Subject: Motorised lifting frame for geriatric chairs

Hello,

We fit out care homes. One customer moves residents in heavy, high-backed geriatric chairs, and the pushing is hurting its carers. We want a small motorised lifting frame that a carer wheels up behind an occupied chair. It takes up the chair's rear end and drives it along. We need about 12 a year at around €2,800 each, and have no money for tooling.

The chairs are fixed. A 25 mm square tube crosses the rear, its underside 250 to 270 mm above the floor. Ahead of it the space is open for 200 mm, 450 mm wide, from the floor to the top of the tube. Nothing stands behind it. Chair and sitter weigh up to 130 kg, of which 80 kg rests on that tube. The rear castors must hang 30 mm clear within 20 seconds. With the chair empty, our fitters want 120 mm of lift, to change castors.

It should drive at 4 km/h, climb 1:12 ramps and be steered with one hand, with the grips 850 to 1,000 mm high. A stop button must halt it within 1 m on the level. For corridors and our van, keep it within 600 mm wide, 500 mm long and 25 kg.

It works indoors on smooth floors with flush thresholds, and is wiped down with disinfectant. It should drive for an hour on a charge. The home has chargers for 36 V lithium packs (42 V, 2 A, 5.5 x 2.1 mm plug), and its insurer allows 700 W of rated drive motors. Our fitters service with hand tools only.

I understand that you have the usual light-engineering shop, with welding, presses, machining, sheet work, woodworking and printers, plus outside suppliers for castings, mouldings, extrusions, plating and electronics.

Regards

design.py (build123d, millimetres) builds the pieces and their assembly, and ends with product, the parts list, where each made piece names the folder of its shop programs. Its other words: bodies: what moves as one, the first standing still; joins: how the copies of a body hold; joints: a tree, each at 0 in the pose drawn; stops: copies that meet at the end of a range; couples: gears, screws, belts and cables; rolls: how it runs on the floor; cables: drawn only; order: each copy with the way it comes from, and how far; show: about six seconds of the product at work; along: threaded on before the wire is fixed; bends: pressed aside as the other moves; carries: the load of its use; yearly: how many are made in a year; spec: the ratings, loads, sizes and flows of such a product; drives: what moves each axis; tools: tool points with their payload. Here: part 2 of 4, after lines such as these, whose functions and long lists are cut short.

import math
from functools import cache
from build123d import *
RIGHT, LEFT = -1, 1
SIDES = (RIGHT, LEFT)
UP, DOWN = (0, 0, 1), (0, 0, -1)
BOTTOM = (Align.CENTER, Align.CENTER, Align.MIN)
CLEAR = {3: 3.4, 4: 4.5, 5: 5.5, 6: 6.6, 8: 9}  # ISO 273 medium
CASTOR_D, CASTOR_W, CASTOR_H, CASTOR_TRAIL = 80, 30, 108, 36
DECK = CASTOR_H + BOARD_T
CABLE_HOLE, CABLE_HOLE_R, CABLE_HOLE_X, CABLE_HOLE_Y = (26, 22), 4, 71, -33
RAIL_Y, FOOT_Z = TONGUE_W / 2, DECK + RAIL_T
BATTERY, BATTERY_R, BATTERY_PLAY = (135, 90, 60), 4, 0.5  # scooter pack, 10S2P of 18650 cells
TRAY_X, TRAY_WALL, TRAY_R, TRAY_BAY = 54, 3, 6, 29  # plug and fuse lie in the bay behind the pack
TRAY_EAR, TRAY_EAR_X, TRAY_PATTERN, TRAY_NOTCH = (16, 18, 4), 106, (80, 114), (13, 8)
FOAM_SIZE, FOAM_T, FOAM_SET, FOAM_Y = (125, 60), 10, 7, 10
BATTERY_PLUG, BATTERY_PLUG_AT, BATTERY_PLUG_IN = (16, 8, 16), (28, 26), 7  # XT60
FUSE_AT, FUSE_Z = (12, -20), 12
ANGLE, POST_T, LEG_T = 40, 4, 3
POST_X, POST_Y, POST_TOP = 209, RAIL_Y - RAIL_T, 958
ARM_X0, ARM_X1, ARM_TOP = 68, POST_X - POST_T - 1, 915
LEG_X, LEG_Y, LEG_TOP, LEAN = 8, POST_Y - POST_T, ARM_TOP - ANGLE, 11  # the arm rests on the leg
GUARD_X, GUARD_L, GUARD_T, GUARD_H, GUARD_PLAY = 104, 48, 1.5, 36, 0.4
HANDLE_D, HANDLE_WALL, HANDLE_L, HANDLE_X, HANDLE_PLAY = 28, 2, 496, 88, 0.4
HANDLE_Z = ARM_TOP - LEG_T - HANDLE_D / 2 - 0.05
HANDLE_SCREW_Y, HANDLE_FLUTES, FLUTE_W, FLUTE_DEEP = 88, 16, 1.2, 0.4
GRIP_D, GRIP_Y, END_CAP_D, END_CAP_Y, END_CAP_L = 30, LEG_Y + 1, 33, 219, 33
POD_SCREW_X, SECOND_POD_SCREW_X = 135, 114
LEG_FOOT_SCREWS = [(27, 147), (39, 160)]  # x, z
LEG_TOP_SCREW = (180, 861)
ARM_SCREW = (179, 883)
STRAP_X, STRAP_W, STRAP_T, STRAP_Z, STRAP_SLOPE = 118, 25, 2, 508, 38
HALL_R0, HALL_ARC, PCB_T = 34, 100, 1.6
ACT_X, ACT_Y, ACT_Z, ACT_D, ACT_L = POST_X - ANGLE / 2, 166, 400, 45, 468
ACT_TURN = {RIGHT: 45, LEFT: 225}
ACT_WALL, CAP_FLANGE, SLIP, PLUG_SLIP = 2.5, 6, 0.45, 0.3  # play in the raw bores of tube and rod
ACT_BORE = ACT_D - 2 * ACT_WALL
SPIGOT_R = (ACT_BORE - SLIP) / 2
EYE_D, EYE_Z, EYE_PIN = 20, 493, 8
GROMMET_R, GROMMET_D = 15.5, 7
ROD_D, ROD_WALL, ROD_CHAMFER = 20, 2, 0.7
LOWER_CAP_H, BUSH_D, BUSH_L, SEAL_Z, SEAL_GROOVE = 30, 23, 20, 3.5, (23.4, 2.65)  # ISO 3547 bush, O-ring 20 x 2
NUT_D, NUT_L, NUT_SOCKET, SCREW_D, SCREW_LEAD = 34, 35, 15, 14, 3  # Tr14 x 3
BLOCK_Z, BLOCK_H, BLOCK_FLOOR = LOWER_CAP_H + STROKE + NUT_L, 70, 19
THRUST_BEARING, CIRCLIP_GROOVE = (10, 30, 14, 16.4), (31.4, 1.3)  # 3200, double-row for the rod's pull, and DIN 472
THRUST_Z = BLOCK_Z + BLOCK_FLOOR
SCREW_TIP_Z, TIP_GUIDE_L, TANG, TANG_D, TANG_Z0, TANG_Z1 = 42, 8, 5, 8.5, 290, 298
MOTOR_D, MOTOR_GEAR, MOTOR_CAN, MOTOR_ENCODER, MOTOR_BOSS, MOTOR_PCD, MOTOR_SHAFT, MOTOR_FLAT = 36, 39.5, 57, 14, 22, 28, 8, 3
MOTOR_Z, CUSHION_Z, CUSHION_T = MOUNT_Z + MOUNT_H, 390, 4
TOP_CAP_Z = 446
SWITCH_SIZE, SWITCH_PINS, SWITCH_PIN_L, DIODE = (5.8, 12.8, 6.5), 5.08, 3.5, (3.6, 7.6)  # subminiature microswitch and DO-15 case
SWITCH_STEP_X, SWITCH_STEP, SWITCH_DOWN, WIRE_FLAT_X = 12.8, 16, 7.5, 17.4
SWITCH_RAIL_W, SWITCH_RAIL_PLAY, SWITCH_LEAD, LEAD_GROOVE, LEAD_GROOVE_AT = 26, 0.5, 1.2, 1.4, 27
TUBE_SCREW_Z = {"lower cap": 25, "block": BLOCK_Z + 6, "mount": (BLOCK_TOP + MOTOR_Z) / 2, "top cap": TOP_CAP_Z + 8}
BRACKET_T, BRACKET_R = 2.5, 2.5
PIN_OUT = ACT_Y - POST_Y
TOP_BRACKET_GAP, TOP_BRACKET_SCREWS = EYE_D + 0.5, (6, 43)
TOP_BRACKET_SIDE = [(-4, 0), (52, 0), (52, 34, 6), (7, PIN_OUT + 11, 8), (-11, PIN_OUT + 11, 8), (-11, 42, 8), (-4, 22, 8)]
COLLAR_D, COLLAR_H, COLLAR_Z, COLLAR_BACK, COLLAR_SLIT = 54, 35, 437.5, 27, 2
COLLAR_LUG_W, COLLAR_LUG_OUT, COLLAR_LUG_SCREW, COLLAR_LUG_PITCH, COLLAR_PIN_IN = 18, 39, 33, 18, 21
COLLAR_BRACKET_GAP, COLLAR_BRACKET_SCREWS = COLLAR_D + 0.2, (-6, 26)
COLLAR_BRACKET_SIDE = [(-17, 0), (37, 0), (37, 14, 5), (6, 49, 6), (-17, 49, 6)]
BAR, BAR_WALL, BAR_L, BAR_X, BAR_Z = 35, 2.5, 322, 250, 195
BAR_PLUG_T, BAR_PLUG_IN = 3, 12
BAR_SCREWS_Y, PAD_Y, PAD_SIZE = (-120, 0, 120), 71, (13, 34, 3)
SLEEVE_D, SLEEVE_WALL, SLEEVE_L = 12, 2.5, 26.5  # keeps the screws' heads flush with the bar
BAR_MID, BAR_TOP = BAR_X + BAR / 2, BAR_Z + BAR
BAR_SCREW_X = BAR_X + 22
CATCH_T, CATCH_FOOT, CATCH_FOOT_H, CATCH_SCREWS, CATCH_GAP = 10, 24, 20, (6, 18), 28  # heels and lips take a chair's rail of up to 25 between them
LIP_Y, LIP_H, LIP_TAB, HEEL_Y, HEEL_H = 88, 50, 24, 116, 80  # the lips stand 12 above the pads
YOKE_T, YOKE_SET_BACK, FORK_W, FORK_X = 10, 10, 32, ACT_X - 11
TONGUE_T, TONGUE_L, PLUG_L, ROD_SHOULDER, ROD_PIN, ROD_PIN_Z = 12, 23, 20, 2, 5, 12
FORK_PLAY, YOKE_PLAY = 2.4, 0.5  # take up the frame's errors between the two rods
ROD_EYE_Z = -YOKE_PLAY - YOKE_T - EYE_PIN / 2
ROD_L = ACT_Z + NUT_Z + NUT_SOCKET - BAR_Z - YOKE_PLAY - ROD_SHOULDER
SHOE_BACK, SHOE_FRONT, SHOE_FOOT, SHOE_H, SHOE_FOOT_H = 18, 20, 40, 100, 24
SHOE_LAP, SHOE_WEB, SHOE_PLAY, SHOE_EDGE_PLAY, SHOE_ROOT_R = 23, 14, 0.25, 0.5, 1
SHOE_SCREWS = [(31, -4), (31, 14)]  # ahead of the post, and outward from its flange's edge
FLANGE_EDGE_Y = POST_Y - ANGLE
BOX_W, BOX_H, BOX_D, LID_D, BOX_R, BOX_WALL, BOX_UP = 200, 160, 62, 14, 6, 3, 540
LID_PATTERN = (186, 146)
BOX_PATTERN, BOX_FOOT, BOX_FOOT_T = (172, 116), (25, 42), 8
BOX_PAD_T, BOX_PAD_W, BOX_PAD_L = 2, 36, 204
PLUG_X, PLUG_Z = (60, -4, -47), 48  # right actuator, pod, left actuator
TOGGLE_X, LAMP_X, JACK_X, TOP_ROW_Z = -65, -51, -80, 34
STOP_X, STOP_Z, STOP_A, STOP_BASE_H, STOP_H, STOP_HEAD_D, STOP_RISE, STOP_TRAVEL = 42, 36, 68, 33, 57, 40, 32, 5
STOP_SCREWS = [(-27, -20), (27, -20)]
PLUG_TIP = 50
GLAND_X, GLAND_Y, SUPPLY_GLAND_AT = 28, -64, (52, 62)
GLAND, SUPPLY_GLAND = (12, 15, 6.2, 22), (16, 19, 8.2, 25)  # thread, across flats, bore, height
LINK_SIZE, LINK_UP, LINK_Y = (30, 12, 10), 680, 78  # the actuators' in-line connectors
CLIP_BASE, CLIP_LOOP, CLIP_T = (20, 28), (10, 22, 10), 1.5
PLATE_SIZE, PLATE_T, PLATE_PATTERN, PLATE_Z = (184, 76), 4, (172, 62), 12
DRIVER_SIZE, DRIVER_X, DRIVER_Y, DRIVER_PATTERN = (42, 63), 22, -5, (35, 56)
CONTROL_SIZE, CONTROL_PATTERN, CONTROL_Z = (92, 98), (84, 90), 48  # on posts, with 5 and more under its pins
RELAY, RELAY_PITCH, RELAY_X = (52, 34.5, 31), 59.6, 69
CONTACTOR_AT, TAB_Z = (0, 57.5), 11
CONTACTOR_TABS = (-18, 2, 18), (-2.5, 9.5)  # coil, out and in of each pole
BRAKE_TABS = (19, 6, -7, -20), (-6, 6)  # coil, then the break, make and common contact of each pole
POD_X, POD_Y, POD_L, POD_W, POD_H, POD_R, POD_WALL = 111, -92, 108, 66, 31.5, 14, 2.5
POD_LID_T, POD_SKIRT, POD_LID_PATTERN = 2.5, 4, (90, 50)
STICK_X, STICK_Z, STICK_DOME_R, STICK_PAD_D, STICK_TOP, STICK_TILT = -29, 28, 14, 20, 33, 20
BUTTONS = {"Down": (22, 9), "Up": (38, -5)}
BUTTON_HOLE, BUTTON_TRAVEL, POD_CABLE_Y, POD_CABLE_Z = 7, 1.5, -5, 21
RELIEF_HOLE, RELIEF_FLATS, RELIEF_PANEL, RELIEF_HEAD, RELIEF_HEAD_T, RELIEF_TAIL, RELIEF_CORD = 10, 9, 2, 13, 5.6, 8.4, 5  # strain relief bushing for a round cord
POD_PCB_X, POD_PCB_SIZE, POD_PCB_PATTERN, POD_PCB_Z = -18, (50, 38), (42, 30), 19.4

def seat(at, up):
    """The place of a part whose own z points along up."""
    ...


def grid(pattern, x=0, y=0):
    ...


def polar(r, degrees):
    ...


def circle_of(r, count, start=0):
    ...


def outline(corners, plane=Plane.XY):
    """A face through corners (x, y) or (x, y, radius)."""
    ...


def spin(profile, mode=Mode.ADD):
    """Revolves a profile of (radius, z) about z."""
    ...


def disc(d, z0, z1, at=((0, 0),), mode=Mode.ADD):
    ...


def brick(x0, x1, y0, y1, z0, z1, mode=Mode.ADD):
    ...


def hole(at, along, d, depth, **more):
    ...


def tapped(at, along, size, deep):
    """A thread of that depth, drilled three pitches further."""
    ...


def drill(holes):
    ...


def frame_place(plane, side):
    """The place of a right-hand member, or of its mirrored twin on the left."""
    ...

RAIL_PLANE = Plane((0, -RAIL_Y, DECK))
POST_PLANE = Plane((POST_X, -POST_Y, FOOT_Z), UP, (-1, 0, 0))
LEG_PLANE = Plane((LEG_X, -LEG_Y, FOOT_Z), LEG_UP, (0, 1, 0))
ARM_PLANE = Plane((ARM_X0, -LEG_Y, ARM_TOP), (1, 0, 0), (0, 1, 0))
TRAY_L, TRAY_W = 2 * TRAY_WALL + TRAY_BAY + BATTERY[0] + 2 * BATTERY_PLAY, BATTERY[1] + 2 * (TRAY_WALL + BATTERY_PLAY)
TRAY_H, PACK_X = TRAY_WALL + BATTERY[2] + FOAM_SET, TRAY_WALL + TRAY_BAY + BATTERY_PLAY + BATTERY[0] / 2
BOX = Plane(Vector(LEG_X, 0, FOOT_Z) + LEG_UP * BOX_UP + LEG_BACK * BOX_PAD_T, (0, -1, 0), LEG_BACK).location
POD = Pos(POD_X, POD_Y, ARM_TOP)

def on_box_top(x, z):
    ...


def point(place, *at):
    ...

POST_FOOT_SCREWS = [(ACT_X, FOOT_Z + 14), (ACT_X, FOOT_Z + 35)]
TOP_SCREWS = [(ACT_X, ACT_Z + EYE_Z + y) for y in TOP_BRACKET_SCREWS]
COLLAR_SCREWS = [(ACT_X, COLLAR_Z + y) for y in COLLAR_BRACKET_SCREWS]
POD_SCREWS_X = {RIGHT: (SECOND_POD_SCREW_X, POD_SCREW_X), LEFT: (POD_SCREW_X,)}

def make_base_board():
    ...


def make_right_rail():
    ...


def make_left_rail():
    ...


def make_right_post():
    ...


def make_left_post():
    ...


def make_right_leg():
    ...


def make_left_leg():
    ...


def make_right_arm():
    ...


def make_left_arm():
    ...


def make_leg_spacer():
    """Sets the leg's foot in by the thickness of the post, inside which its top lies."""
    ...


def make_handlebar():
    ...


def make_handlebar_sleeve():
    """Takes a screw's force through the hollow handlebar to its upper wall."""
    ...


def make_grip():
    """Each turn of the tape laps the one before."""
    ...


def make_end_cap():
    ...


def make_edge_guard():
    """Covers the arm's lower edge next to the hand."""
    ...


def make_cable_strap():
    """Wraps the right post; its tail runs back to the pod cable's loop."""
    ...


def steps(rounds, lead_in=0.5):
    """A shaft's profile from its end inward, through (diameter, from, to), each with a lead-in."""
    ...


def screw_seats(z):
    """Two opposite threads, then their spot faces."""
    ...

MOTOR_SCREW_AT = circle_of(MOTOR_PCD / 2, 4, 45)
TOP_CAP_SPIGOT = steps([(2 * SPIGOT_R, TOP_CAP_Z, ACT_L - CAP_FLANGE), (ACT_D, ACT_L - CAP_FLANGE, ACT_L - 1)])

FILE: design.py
TOP_CAP_EYE = steps([(EYE_D, EYE_Z + 11, ACT_L)], 1.5) + [(ACT_D / 2 - 1, ACT_L), (ACT_D / 2, ACT_L - 1)]
GROMMET_AT = polar(GROMMET_R, -90 - ACT_TURN[RIGHT])
EYE_WAY = Vector(*polar(1, -ACT_TURN[RIGHT]), 0)
TOP_CAP_SEATS = screw_seats(TUBE_SCREW_Z["top cap"])
TOP_CAP_HOLES = [
    hole(Vector(0, 0, EYE_Z) - EYE_WAY * EYE_D / 2, EYE_WAY, EYE_PIN + 0.1, EYE_D + 3),
    hole((*GROMMET_AT, TOP_CAP_Z), UP, GROMMET_D, ACT_L - TOP_CAP_Z + 3)]


def make_top_cap():
    with BuildPart() as cap:
        spin([(0, TOP_CAP_Z)] + TOP_CAP_SPIGOT + TOP_CAP_EYE[-2::-1] + [(0, EYE_Z + 11)])
        drill(TOP_CAP_SEATS + TOP_CAP_HOLES)
    return cap.part


ROD_BORE = ROD_D - 2 * ROD_WALL
LOCK_WAY = Vector(*polar(1, ACT_TURN[RIGHT]), 0)
ROD_HOLES = [hole((-ROD_D / 2, 0, ROD_PIN_Z - ROD_SHOULDER), (1, 0, 0), ROD_PIN + 0.3, ROD_D + 3),
             *[hole(Vector(0, 0, ROD_L - NUT_SOCKET / 2) - LOCK_WAY * s * ROD_D / 2, LOCK_WAY * s, 4.2, 1.2, point=118) for s in SIDES]]  # dimples for the drive nut's set screw


def make_rod():
    """Of ground tube, h9."""
    with BuildPart() as rod:
        spin([(ROD_BORE / 2, 0), (ROD_D / 2 - ROD_CHAMFER, 0), (ROD_D / 2, ROD_CHAMFER), (ROD_D / 2, ROD_L - ROD_CHAMFER), (ROD_D / 2 - ROD_CHAMFER, ROD_L), (ROD_BORE / 2, ROD_L)])
        drill(ROD_HOLES)
    return rod.part


ROD_EYE_PLUG = steps([(ROD_BORE - PLUG_SLIP, ROD_SHOULDER + PLUG_L, ROD_SHOULDER)]) + [(ROD_D / 2, ROD_SHOULDER), (ROD_D / 2, 1 - TONGUE_L), (ROD_D / 2 - 1, -TONGUE_L)]
ROD_EYE_HOLES = [hole((-ROD_BORE / 2, 0, ROD_PIN_Z), (1, 0, 0), ROD_PIN - 0.2, ROD_BORE + 4, ream=ROD_PIN - 0.03),
                 hole((0, -TONGUE_T / 2, ROD_EYE_Z), (0, 1, 0), EYE_PIN - 0.2, TONGUE_T + 5, ream=EYE_PIN - 0.03)]


def make_rod_eye():
    """Its tongue lies in the yoke's fork; its pin carries the yoke from below, and its shoulder pushes the yoke down."""
    with BuildPart() as eye:
        spin([(0, ROD_SHOULDER + PLUG_L)] + ROD_EYE_PLUG + [(0, -TONGUE_L)])
        brick(-ROD_D, ROD_D, TONGUE_T / 2, ROD_D, -TONGUE_L, 0, Mode.SUBTRACT)
        brick(-ROD_D, ROD_D, -ROD_D, -TONGUE_T / 2, -TONGUE_L, 0, Mode.SUBTRACT)
        drill(ROD_EYE_HOLES)
    return eye.part


TIP_GUIDE_OUTSIDE = steps([(ROD_BORE - 0.4, TIP_GUIDE_L, 0.5)]) + [(ROD_BORE / 2 - 0.7, 0)]


def make_tip_guide():
    """Centres the lead screw's free end in the rod."""
    with BuildPart() as guide:
        spin([(CLEAR[5] / 2, TIP_GUIDE_L)] + TIP_GUIDE_OUTSIDE + [(CLEAR[5] / 2, 0)])
    return guide.part


def make_motor_cushion():
    """A rubber ring between motor and tube, open where the switches' leads pass."""
    with BuildPart() as cushion:
        add(make_ring(MOTOR_D - 1, ACT_BORE + 0.2, CUSHION_T))
        brick(0, ACT_D, -5, 5, 0, CUSHION_T, Mode.SUBTRACT)
    return cushion.part


def make_lead_screw():
    with BuildPart() as screw:
        disc(SCREW_D, SCREW_TIP_Z, THRUST_Z)
        disc(THRUST_BEARING[0], THRUST_Z, TANG_Z0)
        disc(TANG_D, TANG_Z0, TANG_Z1)
        for s in SIDES:  # the tang's flats, with their lead-ins
            flat = [(TANG / 2, TANG_Z0), (TANG / 2, TANG_Z1 - 1), (TANG / 2 - 1, TANG_Z1), (TANG_D, TANG_Z1), (TANG_D, TANG_Z0)]
            extrude(outline([(s * y, z) for y, z in flat], Plane.YZ), TANG_D, both=True, mode=Mode.SUBTRACT)
        disc(5, SCREW_TIP_Z, SCREW_TIP_Z + 12, mode=Mode.SUBTRACT)
    return screw.part


NUT_LOCK = tapped((-NUT_D / 2, 0, NUT_SOCKET / 2), (1, 0, 0), 4, 8)  # a set screw seats in a dimple of the rod, so the nut can't unwind


def make_drive_nut():
    with BuildPart() as nut:
        disc(NUT_D, 0, NUT_L)
        chamfer(nut.edges().filter_by(GeomType.CIRCLE), 0.3)
        disc(SCREW_D + 0.2, 0, NUT_L, mode=Mode.SUBTRACT)
        disc(ROD_D, 0, NUT_SOCKET, mode=Mode.SUBTRACT)
        drill([NUT_LOCK])
    return nut.part


def make_lift_gearbox():
    with BuildPart() as box:
        disc(MOTOR_D, -MOTOR_GEAR, 0)
        chamfer(box.edges().filter_by(GeomType.CIRCLE), 0.4)
        disc(MOTOR_BOSS, 0, 2.5)
        disc(3, -7, 0, MOTOR_SCREW_AT, Mode.SUBTRACT)
        disc(MOTOR_SHAFT + 0.2, -7, 2.5, mode=Mode.SUBTRACT)
    return box.part


MOTOR_END = MOTOR_GEAR + MOTOR_CAN + MOTOR_ENCODER


def make_lift_motor():
    with BuildPart() as motor:
        disc(MOTOR_D - 0.2, -MOTOR_GEAR - MOTOR_CAN, -MOTOR_GEAR)
        fillet(motor.edges().group_by(Axis.Z)[0], 1)
        disc(32, -MOTOR_END, -MOTOR_GEAR - MOTOR_CAN)  # encoder cap
        brick(-7.5, 7.5, -9.5, -4.5, -MOTOR_END - 4.5, -MOTOR_END)  # six-way plug
    return motor.part


def make_lift_motor_shaft():
    with BuildPart() as shaft:
        disc(MOTOR_SHAFT, -7, 20)
        chamfer(shaft.edges().group_by(Axis.Z)[-1], 0.4)
        brick(MOTOR_FLAT, MOTOR_SHAFT, -MOTOR_SHAFT, MOTOR_SHAFT, 5, 20, Mode.SUBTRACT)
    return shaft.part


def make_limit_switch():
    with BuildPart() as switch:
        Box(*SWITCH_SIZE, align=(Align.MIN, Align.CENTER, Align.MIN))
        with Locations(*[(SWITCH_SIZE[0] / 2, k * SWITCH_PINS, -SWITCH_PIN_L) for k in (-1, 0, 1)]):
            Box(0.9, 0.5, SWITCH_PIN_L, align=BOTTOM)
    return switch.part


def make_limit_diode():
    """Bridges the open switch, so that the motor can run back off it."""
    d, length = DIODE
    x, z = SWITCH_SIZE[0] / 2, -SWITCH_PIN_L - d / 2 - 0.2
    with BuildPart() as diode:
        with Locations(seat((x, 0, z), (0, 1, 0))):
            Cylinder(d / 2, length)
            Cylinder(0.4, 2 * SWITCH_PINS + 1.2)
        disc(0.7, z, -SWITCH_PIN_L, [(x, s * SWITCH_PINS) for s in SIDES])
    return diode.part


SWITCH_AT = [Pos(SWITCH_STEP_X, 0, LOWER_CAP_H - SWITCH_DOWN), Location((SWITCH_STEP_X, 0, BLOCK_Z + SWITCH_DOWN), (180, 0, 0))]
LEAD_R = SPIGOT_R - SWITCH_LEAD / 2


def make_switch_rail():
    """Joins lower cap and bearing block inside the tube; it holds both limit switches, and keeps their leads from the nut."""
    low, high = LOWER_CAP_H - SWITCH_STEP + SWITCH_RAIL_PLAY, BLOCK_Z + SWITCH_STEP - SWITCH_RAIL_PLAY
    half, ledge = SWITCH_SIZE[1] / 2 + 0.2, 1
    with BuildPart() as rail:
        disc(2 * SPIGOT_R, low, high)
        brick(SWITCH_STEP_X, ACT_D, -SWITCH_RAIL_W / 2, SWITCH_RAIL_W / 2, low, high, Mode.INTERSECT)
        disc(NUT_D + 2 * SWITCH_RAIL_PLAY, LOWER_CAP_H - 1, BLOCK_Z + 1, mode=Mode.SUBTRACT)
        with Locations(*SWITCH_AT):
            Box(ACT_D, 2 * half, SWITCH_SIZE[2] + 4, align=BOTTOM, mode=Mode.SUBTRACT)  # window for the switch and its lever
            with Locations((1, 0, 0)):  # way for the pins, between two ledges
                Box(ACT_D, 2 * SWITCH_PINS + 1.2, ledge, align=(Align.MIN, Align.CENTER, Align.MAX), mode=Mode.SUBTRACT)
            with Locations((1, 0, -ledge)):  # room for pins and diode, walled off from the metal
                Box(ACT_D, SWITCH_RAIL_W - 5, SWITCH_STEP, align=(Align.MIN, Align.CENTER, Align.MAX), mode=Mode.SUBTRACT)
        with Locations(*[Rot(0, 0, s * LEAD_GROOVE_AT) * Pos(SPIGOT_R, 0, low) for s in SIDES]):
            Box(2 * SWITCH_LEAD, LEAD_GROOVE, high - low, align=BOTTOM, mode=Mode.SUBTRACT)
    return rail.part


def make_limit_lever():
    half, top = SWITCH_SIZE[1] / 2, SWITCH_SIZE[2]
    with BuildPart() as lever:
        extrude(outline([(-half, top), (2 - half, top), (half, top + 2.5), (half, top + 2.8), (2 - half, top + 0.3), (-half, top + 0.3)], Plane.YZ.offset(0.5)), 3.5)
    return lever.part


def make_circlip():
    with BuildPart() as clip:
        disc(CIRCLIP_GROOVE[0], 0, 1.2)
        disc(26.4, 0, 1.2, [(0.5, 0)], Mode.SUBTRACT)
        brick(0, ACT_D, -3, 3, 0, 1.2, Mode.SUBTRACT)
    return clip.part


def make_rod_seal():
    """Wipes the rod; the tube holds no pressure."""
    with BuildPart() as seal:
        Torus(ROD_D / 2 + 1, 1)
    return seal.part


# ======== Brackets and lift carriage

def bracket_holes(screws, raised):
    return [hole((0, y, raised), UP, CLEAR[6], BRACKET_T + 1) for y in screws]


def bent_bracket(gap, side, screws, pin_out, pin, legs=SIDES, raised=0):
    """A U, or an L with one of its legs."""
    deep = 2 * PIN_OUT
    with BuildPart() as bracket:
        with BuildSketch(Plane.XZ):
            with Locations((0, deep + raised)):
                RectangleRounded(gap + 2 * BRACKET_T, 2 * deep, BRACKET_R + BRACKET_T)
                RectangleRounded(gap, 2 * deep - 2 * BRACKET_T, BRACKET_R, mode=Mode.SUBTRACT)
            for s in set(SIDES) - set(legs):
                with Locations((s * (gap - BRACKET_R), deep)):
                    Rectangle(gap, 3 * deep, mode=Mode.SUBTRACT)
        extrude(amount=deep, both=True)
        extrude(outline(side, Plane.YZ), gap, both=True, mode=Mode.INTERSECT)
        drill(bracket_holes(screws, raised) + [hole((-gap, 0, pin_out), (1, 0, 0), pin, 2 * gap)])
    return bracket.part


# The top bracket is two lapped cheeks, as a brake can't bend so deep a U
TOP_BRACKET = (TOP_BRACKET_GAP, TOP_BRACKET_SIDE, TOP_BRACKET_SCREWS, PIN_OUT, EYE_PIN + 0.4)
POST_CHEEK, LAP_CHEEK = (*TOP_BRACKET, [RIGHT]), (*TOP_BRACKET, [LEFT], BRACKET_T)
COLLAR_BRACKET = (COLLAR_BRACKET_GAP, COLLAR_BRACKET_SIDE, COLLAR_BRACKET_SCREWS, PIN_OUT - COLLAR_PIN_IN, CLEAR[5])


def make_post_cheek():
    return bent_bracket(*POST_CHEEK)


def make_lap_cheek():
    return bent_bracket(*LAP_CHEEK)


def make_collar_bracket():
    return bent_bracket(*COLLAR_BRACKET)


def collar_outline():
    with BuildSketch() as collar:
        Circle(COLLAR_D / 2)
        add(outline([(-COLLAR_D / 2, 0), (COLLAR_D / 2, 0), (COLLAR_D / 2, COLLAR_BACK, 3), (-COLLAR_D / 2, COLLAR_BACK, 3)]))
        add(outline([(-COLLAR_LUG_W / 2, 0), (-COLLAR_LUG_W / 2, -COLLAR_LUG_OUT, 2), (COLLAR_LUG_W / 2, -COLLAR_LUG_OUT, 2), (COLLAR_LUG_W / 2, 0)]))
        fillet([v for v in collar.vertices() if abs(abs(v.X) - COLLAR_LUG_W / 2) < 0.01 and v.Y > -COLLAR_D / 2], 6)
    return collar.sketch


LUG_SCREWS_Z = (-COLLAR_LUG_PITCH / 2, COLLAR_LUG_PITCH / 2)
COLLAR_HOLES = ([tapped((s * COLLAR_D / 2, COLLAR_PIN_IN, 0), (-s, 0, 0), 5, 10.7) for s in SIDES]
                + [hole((-COLLAR_LUG_W / 2, -COLLAR_LUG_SCREW, z), (1, 0, 0), CLEAR[4], COLLAR_LUG_W / 2 + 0.5) for z in LUG_SCREWS_Z]
                + [tapped((COLLAR_LUG_W / 2, -COLLAR_LUG_SCREW, z), (-1, 0, 0), 4, COLLAR_LUG_W / 2 + 0.5) for z in LUG_SCREWS_Z])
COLLAR_BORE = ACT_D + 0.2


def make_collar():
    with BuildPart() as collar:
        extrude(collar_outline(), COLLAR_H / 2, both=True)
        disc(COLLAR_BORE, -COLLAR_H, COLLAR_H, mode=Mode.SUBTRACT)
        brick(-COLLAR_SLIT / 2, COLLAR_SLIT / 2, -COLLAR_D, 0, -COLLAR_H, COLLAR_H, Mode.SUBTRACT)
        drill(COLLAR_HOLES)
    return collar.part


BAR_HOLES = [hole((BAR_SCREW_X - BAR_MID, y, BAR / 2), DOWN, d, depth) for d, depth in ((CLEAR[6], BAR + 3), (SLEEVE_D + 0.2, BAR_WALL + 1)) for y in BAR_SCREWS_Y]


def make_lift_bar():
    with BuildPart() as bar:
        with BuildSketch(Plane.XZ):
            Rectangle(BAR, BAR)
            Rectangle(BAR - 2 * BAR_WALL, BAR - 2 * BAR_WALL, mode=Mode.SUBTRACT)
        extrude(amount=BAR_L / 2, both=True)
        drill(BAR_HOLES)
    return bar.part


def make_bar_sleeve():
    """Takes a screw's force through the hollow bar to its lower wall."""
    return make_ring(SLEEVE_D - 2 * SLEEVE_WALL, SLEEVE_D, SLEEVE_L)


def make_bar_plug():
    shank = BAR - 2 * BAR_WALL + 0.04
    with BuildPart() as plug:
        with BuildSketch():
            RectangleRounded(BAR, BAR, 1.5)
        extrude(amount=BAR_PLUG_T)
        chamfer(plug.edges().group_by(Axis.Z)[-1], 1)
        with BuildSketch():
            RectangleRounded(shank, shank, 2)
            RectangleRounded(shank - 4, shank - 4, 1, mode=Mode.SUBTRACT)
        extrude(amount=-BAR_PLUG_IN)
    return plug.part


def make_bar_pad():
    with BuildPart() as pad:
        with BuildSketch():
            RectangleRounded(*PAD_SIZE[:2], 3)
        extrude(amount=PAD_SIZE[2])
    return pad.part


FORK_GAP, FORK_END, YOKE_BACK = TONGUE_T + FORK_PLAY, ACT_X + ROD_D / 2 + 2, POST_X + 2
BAR_FRONT = BAR_X + BAR
YOKE_HALF = [(BAR_FRONT, LIP_Y - LIP_TAB / 2, 3), (BAR_FRONT + CATCH_FOOT, LIP_Y - LIP_TAB / 2, 4), (BAR_FRONT + CATCH_FOOT, LIP_Y + LIP_TAB / 2, 4), (BAR_FRONT, LIP_Y + LIP_TAB / 2, 3),
             (BAR_FRONT, BAR_L / 2, 4), (BAR_X, BAR_L / 2, 10), (YOKE_BACK, ACT_Y + FORK_W / 2, 10), (FORK_X, ACT_Y + FORK_W / 2, 4),
             (FORK_X, ACT_Y + FORK_GAP / 2, 2), (FORK_END, ACT_Y + FORK_GAP / 2, 2), (FORK_END, ACT_Y - FORK_GAP / 2, 2), (FORK_X, ACT_Y - FORK_GAP / 2, 2),
             (FORK_X, ACT_Y - FORK_W / 2, 4), (FORK_END, ACT_Y - FORK_W / 2, 10), (YOKE_BACK + 14, RAIL_Y, 10), (YOKE_BACK, FLANGE_EDGE_Y + SHOE_LAP, 6),
             (YOKE_BACK, FLANGE_EDGE_Y - SHOE_WEB - 2, 4), (BAR_X, FLANGE_EDGE_Y - SHOE_WEB - 2, 8), (BAR_X + YOKE_SET_BACK, 40, 8)]
YOKE_OUTLINE = YOKE_HALF + [(x, -y, r) for x, y, r in YOKE_HALF[::-1]]
SHOE_SCREW_AT = [(POST_X + x, s * (FLANGE_EDGE_Y + y)) for s in SIDES for x, y in SHOE_SCREWS]
LIP = {s: Pos(BAR_FRONT, s * LIP_Y, BAR_Z) * Rot(90, 0, 0) * Pos(0, 0, -CATCH_T / 2) for s in SIDES}
HEEL = {s: Pos(BAR_X, s * HEEL_Y, BAR_Z) * Rot(0, 0, 180) * Rot(90, 0, 0) * Pos(0, 0, -CATCH_T / 2) for s in SIDES}
CATCH_HOLES = [tapped((x, 0, CATCH_T / 2), (0, 1, 0), 5, 12) for x in CATCH_SCREWS]
CATCH_SCREW_AT = [point(places[s], *h["at"])[:2] for places in (LIP, HEEL) for s in SIDES for h in CATCH_HOLES]
YOKE_HOLES = [tapped((x, y, 0), DOWN, 6, YOKE_T + 2) for x, y in [(BAR_SCREW_X, y) for y in BAR_SCREWS_Y] + SHOE_SCREW_AT] + [
    hole((x, y, 0), DOWN, CLEAR[5], YOKE_T + 3) for x, y in CATCH_SCREW_AT]


def make_lift_yoke():
    """Carries the bar from the rods' pins, and brings its moment to the guide shoes."""
    with BuildPart() as yoke:
        extrude(outline(YOKE_OUTLINE), -YOKE_T)
        drill(YOKE_HOLES)
    return yoke.part


HEEL_OVER = BAR - CATCH_GAP
LIP_OUTLINE = [(0, 0), (CATCH_FOOT, 0), (CATCH_FOOT, CATCH_FOOT_H, 4), (10, LIP_H, 3), (2, LIP_H, 1), (0, LIP_H - 3, 3)]
HEEL_OUTLINE = [(0, 0), (CATCH_FOOT, 0), (CATCH_FOOT, CATCH_FOOT_H, 4), (4, HEEL_H, 3), (-HEEL_OVER, HEEL_H, 3), (-HEEL_OVER, BAR + 0.5, 1), (0, BAR + 0.5)]


def catch(corners):
    """Stands on the yoke against the bar; its own x runs away from the bar, y up."""
    with BuildPart() as plate:
        extrude(outline(corners), CATCH_T)
        drill(CATCH_HOLES)
    return plate.part


def make_lip():
    """Keeps the chair's rail on the bar when the unit brakes, backs or turns."""
    return catch(LIP_OUTLINE)


def make_heel():
    """Stops the chair's rail over the pads when the unit docks, and pushes it."""
    return catch(HEEL_OUTLINE)


SHOE_OUTLINE = [(-SHOE_BACK, 0), (SHOE_FOOT, 0), (SHOE_FOOT, SHOE_FOOT_H, 2), (SHOE_FRONT, SHOE_FOOT_H, 6), (SHOE_FRONT - 6, SHOE_H, 3), (-SHOE_BACK, SHOE_H, 3)]
SHOE_SLOT = (-POST_T - SHOE_PLAY, SHOE_PLAY)


def shoe_holes(side):
    return [hole((x, side * y, 0), UP, CLEAR[6], SHOE_FOOT_H + 2) for x, y in SHOE_SCREWS]


def guide_shoe(side):
    """Slides on the post's front flange."""
    with BuildPart() as shoe:
        extrude(outline(SHOE_OUTLINE, Plane.XZ.offset(-SHOE_WEB)), SHOE_WEB + SHOE_LAP)
        slot = [(x, -SHOE_LAP) for x in SHOE_SLOT] + [(x, SHOE_EDGE_PLAY, SHOE_ROOT_R) for x in SHOE_SLOT[::-1]]
        extrude(outline(slot), SHOE_H, mode=Mode.SUBTRACT)
        drill(shoe_holes(RIGHT))
        if side == LEFT:
            mirror(about=Plane.XZ, mode=Mode.REPLACE)
    return shoe.part


def make_right_shoe():
    return guide_shoe(RIGHT)


def make_left_shoe():
    return guide_shoe(LEFT)


# ======== Control box

INSERT_D, INSERT_HOLE, INSERT_L, TAPPING_PILOT, PLUG_THREAD = 4, 4.3, 6, 2.3, 16
TOP_ROW = {TOGGLE_X: 6.4, LAMP_X: 8.3, JACK_X: 8.3}
GLAND_AT = [(-s * GLAND_X, GLAND_Y) for s in SIDES]
TAB_SCREWS = [(CONTACTOR_AT[0] + s * RELAY_PITCH / 2, CONTACTOR_AT[1]) for s in SIDES]


def tray(width, height, corner, deep, wall, middle=0):
    """An open case on z = 0."""
    for inset, z0, mode in ((0, 0, Mode.ADD), (wall, wall, Mode.SUBTRACT)):
        corners = [(x, y, corner - inset) for x, y in grid((width - 2 * inset, height - 2 * inset), middle)]
        extrude(outline([corners[k] for k in (0, 2, 3, 1)], Plane.XY.offset(z0)), deep - z0, mode=mode)


def make_control_box():
    top = BOX_H / 2
    with BuildPart() as box:
        tray(BOX_W, BOX_H, BOX_R, BOX_D, BOX_WALL)
        disc(11, 0, BOX_D, grid(LID_PATTERN))
        with Locations(*grid(BOX_PATTERN)):  # the floor is thick round the fixing screws
            Box(*BOX_FOOT, BOX_FOOT_T, align=BOTTOM)
        disc(INSERT_HOLE, BOX_D - INSERT_L - 3, BOX_D, grid(LID_PATTERN), Mode.SUBTRACT)
        for high, at in ((PLATE_Z, grid(PLATE_PATTERN)), (TAB_Z, TAB_SCREWS), (CONTROL_Z, grid(CONTROL_PATTERN))):  # posts of heat plate, contactor and controller
            disc(8, 0, high, at)
            disc(TAPPING_PILOT, high - 10, high, at, Mode.SUBTRACT)
        disc(CLEAR[5], 0, BOX_FOOT_T, grid(BOX_PATTERN), Mode.SUBTRACT)
        disc(GLAND[0] + 0.3, 0, BOX_WALL, GLAND_AT, Mode.SUBTRACT)
        disc(SUPPLY_GLAND[0] + 0.3, 0, BOX_WALL, [SUPPLY_GLAND_AT], Mode.SUBTRACT)
        drill([hole((x, -top, PLUG_Z), (0, 1, 0), PLUG_THREAD + 0.3, BOX_WALL) for x in PLUG_X])
        drill([hole((x, top, TOP_ROW_Z), (0, -1, 0), d, BOX_WALL) for x, d in TOP_ROW.items()])
        drill([hole((STOP_X + x, top, STOP_Z - y), (0, -1, 0), CLEAR[4], BOX_WALL) for x, y in STOP_SCREWS])
        drill([hole((STOP_X, top, STOP_Z), (0, -1, 0), 10, BOX_WALL)])
    return box.part


LID_SINK = 4
LID_PLAY, LID_LIP_T, LID_LIP_H, LID_LEAD_IN = 0.6, 1.5, 2, 0.5  # the play on each side takes up the scatter of both prints


def make_box_lid():
    """Lies on its face; a lip locates it in the box."""
    inside, rib = [size - 2 * (BOX_WALL + LID_PLAY) for size in (BOX_W, BOX_H)], LID_LIP_T + 2 * LID_PLAY
    with BuildPart() as lid:
        tray(BOX_W, BOX_H, BOX_R, LID_D, BOX_WALL)
        fillet(lid.edges().group_by(Axis.Z)[0], 2)
        disc(11, 1, LID_D, grid(LID_PATTERN))
        for x, y, w, h in [(0, s, inside[0] - 30, 0) for s in SIDES] + [(s, 0, 0, inside[1] - 30) for s in SIDES]:
            with Locations((x * ((inside[0] + rib) / 2 - LID_LIP_T), y * ((inside[1] + rib) / 2 - LID_LIP_T), 1)):
                Box(w or rib, h or rib, LID_D - 1, align=BOTTOM)
            with Locations((x * (inside[0] - LID_LIP_T) / 2, y * (inside[1] - LID_LIP_T) / 2, LID_D)):
                Box(w or LID_LIP_T, h or LID_LIP_T, LID_LIP_H, align=BOTTOM)
            chamfer(lid.edges().group_by(Axis.Z)[-1].sort_by(Axis((0, 0, 0), (x, y, 0)))[-1], LID_LEAD_IN)
        disc(CLEAR[3], 0, LID_D, grid(LID_PATTERN), Mode.SUBTRACT)
        disc(6.5, 0, LID_SINK, grid(LID_PATTERN), Mode.SUBTRACT)
    return lid.part


def make_box_pad():
    with BuildPart() as pad:
        brick(-BOX_PAD_W / 2, BOX_PAD_W / 2, -BOX_H / 2, BOX_PAD_L - BOX_H / 2, 0, BOX_PAD_T)
        disc(6, 0, BOX_PAD_T, [(0, s * BOX_PATTERN[1] / 2) for s in SIDES], Mode.SUBTRACT)
    return pad.part


DRIVER_SCREW_AT = [p for s in SIDES for p in grid(DRIVER_PATTERN, -s * DRIVER_X, DRIVER_Y)[::3]]
RELAY_SCREW_AT = grid((2 * RELAY_X, RELAY_PITCH))
PLATE_HOLES = [tapped((x, y, PLATE_T), DOWN, 3, PLATE_T + 1) for x, y in DRIVER_SCREW_AT + RELAY_SCREW_AT]


def make_heat_plate():
    """Carries the wheel drivers and their brake relays, and spreads the drivers' heat."""
    with BuildPart() as plate:
        with BuildSketch():
            RectangleRounded(*PLATE_SIZE, 5)
        extrude(amount=PLATE_T)
        disc(CLEAR[3], 0, PLATE_T, grid(PLATE_PATTERN), Mode.SUBTRACT)
        drill(PLATE_HOLES)
    return plate.part


def bare_board(size, pattern):
    with BuildPart() as board:
        Box(*size, PCB_T, align=BOTTOM)
        disc(3.2, 0, PCB_T, grid(pattern), Mode.SUBTRACT)
    return board.part


def make_controller_board():
    return bare_board(CONTROL_SIZE, CONTROL_PATTERN)


def make_wheel_driver():
    with BuildPart() as driver:
        Box(*DRIVER_SIZE, 4, align=BOTTOM)  # board on its heat spreader
        disc(CLEAR[3], 0, 4, grid(DRIVER_PATTERN), Mode.SUBTRACT)
        with Locations((0, 0, 4)):
            with GridLocations(12, 12, 3, 2):
                Box(10, 9, 4.5, align=BOTTOM)  # transistors
        disc(10, 4, 20, [(-7, 18), (7, 18)])
        brick(-12, 12, -DRIVER_SIZE[1] / 2, -DRIVER_SIZE[1] / 2 + 8, 4, 15)  # phase and Hall terminals
        brick(-12, 12, DRIVER_SIZE[1] / 2 - 7, DRIVER_SIZE[1] / 2, 4, 15)  # supply and command terminals
    return driver.part


def power_relay(tabs):
    with BuildPart() as relay:
        Box(*RELAY, align=BOTTOM)
        Box(RELAY_PITCH + 9, 16, 2, align=BOTTOM)  # flanges
        disc(CLEAR[3], 0, 2, [(s * RELAY_PITCH / 2, 0) for s in SIDES], Mode.SUBTRACT)
        with Locations(*[(x, y, RELAY[2]) for x in tabs[0] for y in tabs[1]]):
            Box(0.8, 6.3, 8, align=BOTTOM)
    return relay.part


def make_contactor():
    return power_relay(CONTACTOR_TABS)


def make_brake_relay():
    """Without current it takes a wheel's motor off its driver and shorts the three phases."""
    return power_relay(BRAKE_TABS)

def make_stop_base():
    with BuildPart() as base:
        tray(STOP_A, STOP_A, 7, STOP_BASE_H, 2.5)
        disc(10, 0, 10, STOP_SCREWS)
        disc(4, 0, 10, STOP_SCREWS, Mode.SUBTRACT)
        disc(10, 0, 2.5, mode=Mode.SUBTRACT)
    return base.part


def make_stop_lid():
    with BuildPart() as lid:
        tray(STOP_A, STOP_A, 7, STOP_H - STOP_BASE_H, 2.5)
        fillet(lid.edges().group_by(Axis.Z)[0], 2)
        disc(22.2, 0, 2.5, mode=Mode.SUBTRACT)
        disc(6, 0, 1.5, grid((STOP_A - 14, STOP_A - 14)), Mode.SUBTRACT)  # sunk lid screws
    return lid.part


def make_stop_collar():
    with BuildPart() as collar:
        spin([(0, -9), (14.5, -9), (14.5, -2.5), (11, -2.5), (11, 0), (15, 0), (15, 7, 1), (9.15, 7), (9.15, -1), (0, -1)])
        brick(-15, 15, -10, 10, -34, -9)  # contact block
    return collar.part


def make_stop_head():
    r, skirt = STOP_HEAD_D / 2, 7 + STOP_TRAVEL
    with BuildPart() as head:
        spin([(0, 4.5), (9, 4.5), (9, skirt), (15, skirt), (15, STOP_RISE - 10), (r, STOP_RISE - 8, 1), (r, STOP_RISE - 2, 3), (10, STOP_RISE), (0, STOP_RISE)])
    return head.part


def make_toggle_body():
    with BuildPart() as body:
        brick(-6.6, 6.6, -4, 4, -BOX_WALL - 10, -BOX_WALL)
        brick(-5, 5, -0.4, 0.4, -BOX_WALL - 14, -BOX_WALL - 10)  # terminals
        disc(6, -BOX_WALL, 6)
        spin([(0, 2), (1.3, 2), (1.3, 4), (2.1, 6), (0, 6)], Mode.SUBTRACT)
    return body.part


def make_toggle_lever():
    with BuildPart() as lever:
        spin([(0, -1.5), (0.8, -1.5), (1.2, 0), (1.1, 2), (1.3, 9, 0.9), (0, 9)])
    return lever.part


def make_power_lamp():
    with BuildPart() as lamp:
        spin([(0, -14), (4, -14), (4, 0), (6.5, 0), (6.5, 2, 1.5), (0, 3)])
    return lamp.part


def make_charge_socket():
    with BuildPart() as jack:
        spin([(0, -13), (3.25, -13), (3.25, -8), (4, -8), (4, 0), (5, 0), (5, 2), (2.8, 2), (2.8, -7), (1, -7), (1, 1), (0, 1)])
    return jack.part


def make_socket_cap():
    with BuildPart() as cap:
        spin([(1.5, -2), (2.85, -2), (2.85, 2), (5, 2), (5, 3.5, 1), (0, 3.5), (0, 2), (1.5, 2)])
    return cap.part


def make_round_socket(poles):
    r = PLUG_THREAD / 2
    with BuildPart() as socket:
        spin([(0, -9), (r, -9), (r, 0), (9.5, 0), (9.5, 2), (r, 2), (r, 8), (6.1, 8), (6.1, 1), (0, 1)])
        disc(1.6, -13, -9, circle_of(4, poles))
    return socket.part


def make_round_plug():
    r = PLUG_THREAD / 2
    with BuildPart() as plug:
        spin([(0, 1), (6, 1), (6, 8), (r, 8), (r, 3), (9.3, 3), (9.3, 11, 1), (7.5, 11), (7.5, 26), (9, 27), (9, 35), (6, 37), (4.5, PLUG_TIP), (2.8, PLUG_TIP), (2.8, 20), (0, 20)])
    return plug.part


def make_lead_connector():
    with BuildPart() as connector:
        Box(*LINK_SIZE, align=BOTTOM)
        brick(-6, 6, -3, 3, LINK_SIZE[2], LINK_SIZE[2] + 2)  # latch
    return connector.part


def make_cable_clip():
    long, wide, high = CLIP_LOOP
    with BuildPart() as clip:
        Box(*CLIP_BASE, CLIP_T, align=BOTTOM)
        Box(long, wide + 2 * CLIP_T, high + 2 * CLIP_T, align=BOTTOM)
        brick(-long, long, -wide / 2, wide / 2, CLIP_T, CLIP_T + high, Mode.SUBTRACT)
    return clip.part


def make_cable_gland(d, flats, bore, high):
    dome = 0.56 * flats
    with BuildPart() as gland:
        add(make_nut(d, flats, 3.5))
        spin([(bore / 2, -8), (d / 2, -8), (d / 2, 5.5), (dome, 5.5), (dome, high - 5), (d / 2, high), (bore / 2, high)])
    return gland.part


# ======== Battery

BATTERY_SOCKET = Plane((-BATTERY[0] / 2, *BATTERY_PLUG_AT), (0, 1, 0), (-1, 0, 0)).location
WHEEL_LEAD_Y = {RIGHT: CABLE_HOLE_Y + 0.8, LEFT: CABLE_HOLE_Y + 7.2}  # the wheels' cables lie over the pack, beside the foam
WHEEL_LEADS_Y = sum(WHEEL_LEAD_Y.values()) / 2


def make_battery_tray():
    """Hangs under the board, which closes it."""
    ears, stop_x = grid(TRAY_PATTERN, TRAY_EAR_X), TRAY_WALL + TRAY_BAY
    with BuildPart() as case:
        with Locations((TRAY_EAR_X - TRAY_PATTERN[0] / 2, 0, TRAY_H - TRAY_EAR[2]), (TRAY_EAR_X + TRAY_PATTERN[0] / 2, 0, TRAY_H - TRAY_EAR[2])):
            Box(TRAY_EAR[0], TRAY_W + 2 * TRAY_EAR[1], TRAY_EAR[2], align=BOTTOM)
        fillet(case.edges().filter_by(Axis.Z), 5)
        tray(TRAY_L, TRAY_W, TRAY_R, TRAY_H, TRAY_WALL, TRAY_L / 2)
        fillet(case.edges().group_by(Axis.Z)[0], 2)
        with Locations(*[(stop_x - TRAY_WALL / 2, s * (TRAY_W / 2 - 5), 1) for s in SIDES]):  # stops behind the pack
            Box(TRAY_WALL, 8, BATTERY[2] / 2, align=BOTTOM)
        disc(8, 1, FUSE_Z, [FUSE_AT])
        disc(TAPPING_PILOT, FUSE_Z - 10, FUSE_Z, [FUSE_AT], Mode.SUBTRACT)
        with Locations((TRAY_L, WHEEL_LEADS_Y, TRAY_H - TRAY_NOTCH[1])):
            Box(4 * TRAY_WALL, *TRAY_NOTCH, align=BOTTOM, mode=Mode.SUBTRACT)
        drill([hole((x, y, TRAY_H - TRAY_EAR[2]), UP, CLEAR[4], TRAY_EAR[2], countersink=8.2) for x, y in ears])
    return case.part


def make_battery_foam():
    with BuildPart() as foam:
        with BuildSketch():
            RectangleRounded(*FOAM_SIZE, 2)
        extrude(amount=FOAM_T)
    return foam.part


def plug_nose(inset):
    """Two bevels key it."""
    x, y = (size / 2 - inset for size in BATTERY_PLUG[:2])
    return outline([(-x, 1.5 - y), (1.5 - x, -y), (x, -y), (x, y), (1.5 - x, y), (-x, y - 1.5)])


def make_battery_plug():
    with BuildPart() as plug:
        Box(*BATTERY_PLUG[:2], BATTERY_PLUG[2] - BATTERY_PLUG_IN, align=BOTTOM)
        extrude(plug_nose(1), -BATTERY_PLUG_IN)
    return plug.part


def make_battery():
    with BuildPart() as pack:
        Box(*BATTERY, align=BOTTOM)
        fillet(pack.edges(), BATTERY_R)
        extrude(BATTERY_SOCKET * plug_nose(1.02), -BATTERY_PLUG_IN, mode=Mode.SUBTRACT)
    return pack.part


def make_fuse_holder():
    with BuildPart() as holder:
        brick(-8, 6, -6, 6, 0, 2)  # fixing tab
        brick(-36, -8, -4, 10, -8, 6)
        brick(-31.5, -12.5, 0.5, 5.5, 6, 10)  # the blade fuse
        disc(CLEAR[3], 0, 2, mode=Mode.SUBTRACT)
    return holder.part


# ======== Joystick pod

POD_DOWEL, *POD_SCREWS = [(x - POD_X, -HANDLE_SCREW_Y - POD_Y) for x in (HANDLE_X, *POD_SCREWS_X[RIGHT])]
POD_POSTS, POD_TOP = grid(POD_PCB_PATTERN, POD_PCB_X), POD_H + POD_LID_T
POD_ENTRY = Plane((-POD_L / 2, POD_CABLE_Y, POD_CABLE_Z), (0, 1, 0), (-1, 0, 0))


def make_pod():
    with BuildPart() as pod:
        tray(POD_L, POD_W, POD_R, POD_H, POD_WALL)
        disc(9, 0, POD_H, grid(POD_LID_PATTERN))
        disc(8, 0, POD_PCB_Z, POD_POSTS)
        disc(INSERT_HOLE, POD_H - INSERT_L - 2, POD_H, grid(POD_LID_PATTERN), Mode.SUBTRACT)
        disc(INSERT_HOLE, POD_PCB_Z - INSERT_L - 2, POD_PCB_Z, POD_POSTS, Mode.SUBTRACT)
        disc(10, 0, POD_WALL, [POD_DOWEL], Mode.SUBTRACT)  # over the head of the handlebar's screw
        disc(CLEAR[4], 0, POD_WALL, POD_SCREWS, Mode.SUBTRACT)
        with BuildSketch(POD_ENTRY):
            Circle(RELIEF_HOLE / 2)
            Rectangle(RELIEF_HOLE, RELIEF_FLATS, mode=Mode.INTERSECT)
        extrude(amount=-POD_WALL, mode=Mode.SUBTRACT)
        drill([hole(POD_ENTRY.offset(-RELIEF_PANEL).origin, (1, 0, 0), RELIEF_HEAD, POD_WALL - RELIEF_PANEL)])  # thins the wall for the bushing's barbs
    return pod.part


def make_pod_grommet():
    """Its two halves bend the cable over their ridges, and snap into the wall."""
    r, neck = RELIEF_HOLE / 2, -RELIEF_PANEL - 0.1
    with BuildPart() as bushing:
        spin([(0, 0), (r - 0.1, 0), (r - 0.1, neck), (r + 0.5, neck), (r - 0.9, -RELIEF_TAIL), (0, -RELIEF_TAIL)])
        Box(RELIEF_HEAD, RELIEF_FLATS - 0.2, 2 * RELIEF_TAIL, mode=Mode.INTERSECT)
        with BuildSketch():
            Circle(RELIEF_HEAD / 2)
            Rectangle(RELIEF_HEAD, RELIEF_FLATS + 2.4, mode=Mode.INTERSECT)
        extrude(amount=RELIEF_HEAD_T)
        fillet(bushing.faces().sort_by(Axis.Z)[-1].edges(), 0.8)
        disc(RELIEF_CORD, -RELIEF_TAIL, RELIEF_HEAD_T, mode=Mode.SUBTRACT)
        for y, z in ((0.5, -RELIEF_TAIL), (-0.5, -3), (0.5, 2.2)):
            disc(RELIEF_CORD, z, z + 3.4, [(0, y)], Mode.SUBTRACT)
        brick(-RELIEF_HEAD, RELIEF_HEAD, -0.15, 0.15, -RELIEF_TAIL, 0, Mode.SUBTRACT)
    return bushing.part


def make_pod_lid():
    """Lies on its face; its skirt laps the pod."""
    over = POD_WALL + 0.25
    with BuildPart() as lid:
        tray(POD_L + 2 * over, POD_W + 2 * over, POD_R + over, POD_LID_T + POD_SKIRT, POD_LID_T)
        fillet(lid.edges().group_by(Axis.Z)[0], 2)
        disc(2 * STICK_DOME_R + 1, 0, POD_LID_T, [(STICK_X, 0)], Mode.SUBTRACT)
        disc(BUTTON_HOLE + 0.2, 0, POD_LID_T, [(x, -y) for x, y in BUTTONS.values()], Mode.SUBTRACT)
        disc(CLEAR[3], 0, POD_LID_T, grid(POD_LID_PATTERN), Mode.SUBTRACT)
    return lid.part


def make_pod_board():
    return bare_board(POD_PCB_SIZE, POD_PCB_PATTERN)


def make_joystick_cage():
    """About the stick's pivot: the cage, its two potentiometers and the ball's socket."""
    foot = POD_PCB_Z + PCB_T - STICK_Z
    with BuildPart() as cage:
        brick(-8, 8, -8, 8, foot, 2.5)
        brick(8, 11, -4.5, 4.5, foot, 2)
        brick(-4.5, 4.5, 8, 11, foot, 2)
        Sphere(4.05, mode=Mode.SUBTRACT)
    return cage.part


def make_joystick_cap():
    r, pad = STICK_DOME_R, STICK_PAD_D / 2
    with BuildPart() as cap:
        Sphere(r)
        Sphere(r - 1.2, mode=Mode.SUBTRACT)
        brick(-r, r, -r, r, -r, 3, Mode.SUBTRACT)
        Sphere(4)
        spin([(0, 0), (1.5, 0), (1.5, 11), (4.5, 11), (4.5, STICK_TOP - 8), (pad, STICK_TOP - 6, 1), (pad, STICK_TOP - 1, 2), (0, STICK_TOP)])
    return cap.part


def make_button_body():
    r = BUTTON_HOLE / 2
    with BuildPart() as body:
        spin([(0, -16), (r, -16), (r, 0), (6, 0), (6, 2.5, 1), (2.05, 2.5), (2.05, -4), (0, -4)])
    return body.part


def make_button_cap():
    under = 2.5 + BUTTON_TRAVEL
    with BuildPart() as cap:
        spin([(0, -2), (2, -2), (2, under), (5.5, under), (5.5, under + 3.5, 1.2), (0, under + 3.5)])
    return cap.part


# ======== Standard parts

@cache
def make_ring(bore, outside, height):
    with BuildPart() as ring:
        disc(outside, 0, height)
        disc(bore, 0, height, mode=Mode.SUBTRACT)
    return ring.part


def make_inner_ring(bearing):
    return make_ring(bearing[0], bearing[3], bearing[2])


def make_outer_ring(bearing):
    return make_ring(bearing[3] + 0.6, bearing[1], bearing[2])


@cache
def make_pin(d, length):
    with BuildPart() as pin:
        disc(d, 0, length)
        chamfer(pin.edges().filter_by(GeomType.CIRCLE), 0.1 * d)
    return pin.part


@cache
def make_grommet(bore, deep=5):
    r = GROMMET_D / 2
    with BuildPart() as grommet:
        spin([(bore / 2, -deep), (r, -deep), (r, 0), (4.8, 0), (4.8, 4, 1), (bore / 2, 4)])
    return grommet.part


def hexagon(flats, z0, z1, mode=Mode.ADD):
    extrude(outline(circle_of(flats / math.sqrt(3), 6), Plane.XY.offset(z0)), z1 - z0, mode=mode)


@cache
def make_nut(d, flats, height, collar=0):
    with BuildPart() as nut:
        hexagon(flats, 0, height)
        if collar:  # the nylon insert
            disc(0.93 * flats, height, height + collar)
        disc(d, 0, height + collar, mode=Mode.SUBTRACT)
    return nut.part


# head diameter, head height and key of each size
HEADS = {"ISO4762": {3: (5.5, 3, 2.5), 4: (7, 4, 3), 6: (10, 6, 5)},
         "ISO7380": {3: (5.7, 1.65, 2), 4: (7.6, 2.2, 2.5), 5: (9.5, 2.75, 3), 6: (10.5, 3.3, 4), 8: (14, 4.4, 5)},
         "ISO10642": {4: (8.96, 2.48, 2.5)}, "WOOD": {4: (8, 2, 2.5)},
         "ISO4017": {8: (13, 5.3, 0)}, "ISO4026": {4: (4, 0, 2)}, "TAPPING": {2.9: (5.5, 2.4, 2)}}


@cache
def make_screw(standard, d, length):
    head, high, key = HEADS[standard][d]
    r, top = head / 2, 0 if standard in ("ISO10642", "WOOD") else high
    shank, sunk = [(0, -length), (0.4 * d, -length), (d / 2, 0.1 * d - length)], [(d / 2, -high), (r, 0)]
    crown = {"ISO4762": [(d / 2, 0), (r, 0), (r, high, 0.1 * d)], "ISO10642": sunk, "WOOD": sunk, "ISO4017": [(d / 2, high)], "ISO4026": [(d / 2, 0)]}
    with BuildPart() as screw:
        spin(shank + crown.get(standard, [(d / 2, 0), (r, 0), (r, 0.2 * high), (0.78 * r, 0.7 * high), (0.5 * r, high)]) + [(0, top)])
        if key:
            hexagon(key, top - 0.35 * d, top, Mode.SUBTRACT)
        else:
            hexagon(head, 0, high)
    return screw.part


SCREWS = {  # standard, thread, length, finish; those that go into metal without a lock nut get thread locker
    "Castor bolt": ("ISO4017", 8, 35, "blackened steel"), "Clamp bolt": ("ISO4017", 8, 70, "blackened steel"), "Roller bolt": ("ISO4017", 8, 40, "blackened steel"),
    "Frame screw": ("ISO7380", 6, 16, "stainless steel"), "Long frame screw": ("ISO7380", 6, 20, "stainless steel"),
    "Handlebar screw": ("ISO7380", 5, 40, "stainless steel"), "Pod screw": ("ISO7380", 4, 10, "stainless steel"),
    "Spare pod screw": ("ISO7380", 4, 30, "stainless steel"), "Eye bolt": ("ISO7380", 8, 40, "stainless steel"),
    "Collar pivot screw": ("ISO7380", 5, 12, "stainless steel"), "Collar clamp screw": ("ISO4762", 4, 16, "blackened steel"),
    "Bar screw": ("ISO4762", 6, 40, "blackened steel"), "Shoe screw": ("ISO4762", 6, 35, "zinc steel"), "Catch screw": ("ISO7380", 5, 20, "blackened steel"),
    "Cover screw": ("ISO10642", 4, 12, "zinc steel"), "Tube screw": ("ISO4762", 3, 5, "zinc steel"), "Nut set screw": ("ISO4026", 4, 8, "blackened steel"),
    "Motor screw": ("ISO4762", 3, 10, "zinc steel"), "Tip screw": ("ISO7380", 5, 16, "zinc steel"), "Set screw": ("ISO4026", 4, 6, "blackened steel"),
    "Box screw": ("ISO7380", 5, 20, "stainless steel"), "Lid screw": ("ISO4762", 3, 16, "blackened steel"), "Stop screw": ("ISO4762", 4, 12, "zinc steel"),
    "Board screw": ("ISO7380", 3, 8, "zinc steel"), "Pod lid screw": ("ISO7380", 3, 8, "stainless steel"),
    "Tapping screw": ("TAPPING", 2.9, 9.5, "zinc steel"), "Plate screw": ("TAPPING", 2.9, 13, "zinc steel"), "Tray screw": ("WOOD", 4, 12, "zinc steel")}
NUTS = {  # as sold; thread, across flats, height, collar
    "Base nut": ("ISO7040 M8", (8, 13, 6.8, 2.4)), "Frame nut": ("ISO7040 M6", (6, 10, 5.2, 1.8)), "Eye nut": ("ISO7040 M8", (8, 13, 6.8, 2.4)),
    "Small nut": ("ISO7040 M5", (5, 8, 4.7, 1.5)), "Jam nut": ("ISO4032 M4", (4, 7, 3.2)), "Bearing nut": ("ISO10511 M10x1", (10, 16, 8.4, 3))}
PANEL_NUTS = {  # pitch; thread, across flats, height
    "Socket nut": (1, (16, 19, 3)), "Gland nut": (1.5, (12, 15, 4)), "Supply gland nut": (1.5, (16, 19, 4)),
    "Toggle nut": (0.75, (6, 8, 1.6)), "Lamp nut": (1, (8, 10, 2)), "Button nut": (0.75, (7, 9, 2))}


def screws(name, places):
    return [place * make_screw(*SCREWS[name][:3]) for place in places]


def nuts(name, places):
    return [place * make_nut(*{**NUTS, **PANEL_NUTS}[name][1]) for place in places]


def both(places, part, at=Location()):
    return [places[s] * at * part for s in SIDES]


def flipped(z):
    return Location((0, 0, z), (180, 0, 0))


def across(spots, y, inward=False):
    """Places on a side flange, both sides, facing outward or inward."""
    return [seat((x, s * y, z), (0, -s if inward else s, 0)) for s in SIDES for x, z in spots]


def on_deck(x, y):
    return Pos(x, y, FOOT_Z if abs(y) < RAIL_Y else DECK + WASHER_T)


WASHER_T, POD_WASHER_T, BRACKET_Y = 1.6, 0.8, POST_Y + BRACKET_T
ROD_END = {s: Pos(ACT_X, s * ACT_Y, BAR_Z + YOKE_PLAY) for s in SIDES}
COLLAR = {s: Location((ACT_X, s * ACT_Y, COLLAR_Z), (0, 0, 90 + 90 * s)) for s in SIDES}
*GLANDS, SUPPLY_ENTRY = [BOX * Pos(x, y) * flipped(0) for x, y in GLAND_AT + [SUPPLY_GLAND_AT]]
LEG_CLIPS = [(180, -84, RIGHT), (330, -84, RIGHT), (BOX_UP, -84, RIGHT), (BOX_UP, 84, LEFT)]  # up the leg, y, side
BOARD_CLIP = (238, WHEEL_LEADS_Y)
STICK, TOGGLE = POD * Pos(STICK_X, 0, STICK_Z), on_box_top(TOGGLE_X, TOP_ROW_Z)
BUTTON = {name: POD * Pos(x, y, POD_TOP) for name, (x, y) in BUTTONS.items()}
PLATE_TOP, TOGGLE_PIVOT, TOGGLE_THROW = PLATE_Z + PLATE_T, 4, 10

if __name__ == "__main__":
    assembly = Compound(children=[
        Pos(0, 0, CASTOR_H) * make_base_board(),  # Base board-1
        frame_place(RAIL_PLANE, RIGHT) * make_right_rail(),  # Right rail-1
        frame_place(RAIL_PLANE, LEFT) * make_left_rail(),  # Left rail-1
        frame_place(POST_PLANE, RIGHT) * make_right_post(),  # Right post-1
        frame_place(POST_PLANE, LEFT) * make_left_post(),  # Left post-1
        frame_place(LEG_PLANE, RIGHT) * make_right_leg(),  # Right leg-1
        frame_place(LEG_PLANE, LEFT) * make_left_leg(),  # Left leg-1
        frame_place(ARM_PLANE, RIGHT) * make_right_arm(),  # Right arm-1
        frame_place(ARM_PLANE, LEFT) * make_left_arm(),  # Left arm-1
        *[Plane.XZ.offset(y).location * make_leg_spacer() for y in (LEG_Y, -POST_Y)],  # Leg spacer
        Pos(HANDLE_X, 0, HANDLE_Z) * make_handlebar(),  # Handlebar-1
        *[place * make_grip() for place in across([(HANDLE_X, HANDLE_Z)], GRIP_Y)],  # Grip
        *[place * make_end_cap() for place in across([(HANDLE_X, HANDLE_Z)], END_CAP_Y)],  # End cap
        *[Pos(GUARD_X, s * (LEG_Y - LEG_T / 2), ARM_TOP - ANGLE) * make_edge_guard() for s in SIDES],  # Edge guard
        Pos(POST_X, -POST_Y, STRAP_Z) * make_cable_strap(),  # Cable strap-1
        *screws("Frame screw", across(POST_FOOT_SCREWS, RAIL_Y) + across([LEG_TOP_SCREW, ARM_SCREW], POST_Y) + across(COLLAR_SCREWS, BRACKET_Y)),  # Frame screw
        *screws("Long frame screw", across(LEG_FOOT_SCREWS, RAIL_Y) + across(TOP_SCREWS, BRACKET_Y + BRACKET_T)),  # Long frame screw
        *nuts("Frame nut", across(POST_FOOT_SCREWS, LEG_Y, True) + across([LEG_TOP_SCREW, ARM_SCREW], LEG_Y - LEG_T, True) + across(COLLAR_SCREWS, LEG_Y, True)),  # Frame nut
        *nuts("Frame nut", across(LEG_FOOT_SCREWS, LEG_Y - LEG_T, True) + across(TOP_SCREWS[:1], LEG_Y - LEG_T, True) + across(TOP_SCREWS[1:], LEG_Y, True)),  # Frame nut
        *[Pos(HANDLE_X, s * HANDLE_SCREW_Y, HANDLE_Z - HANDLE_D / 2) * make_handlebar_sleeve() for s in SIDES],  # Handlebar sleeve
        *screws("Handlebar screw", [Pos(HANDLE_X, s * HANDLE_SCREW_Y, ARM_TOP) for s in SIDES]),  # Handlebar screw
        *nuts("Small nut", [seat((HANDLE_X, s * HANDLE_SCREW_Y, HANDLE_Z - HANDLE_D / 2), DOWN) for s in SIDES]),  # Small nut
        *screws("Spare pod screw", [Pos(POD_SCREW_X, HANDLE_SCREW_Y, ARM_TOP + 23)]),  # Spare pod screw
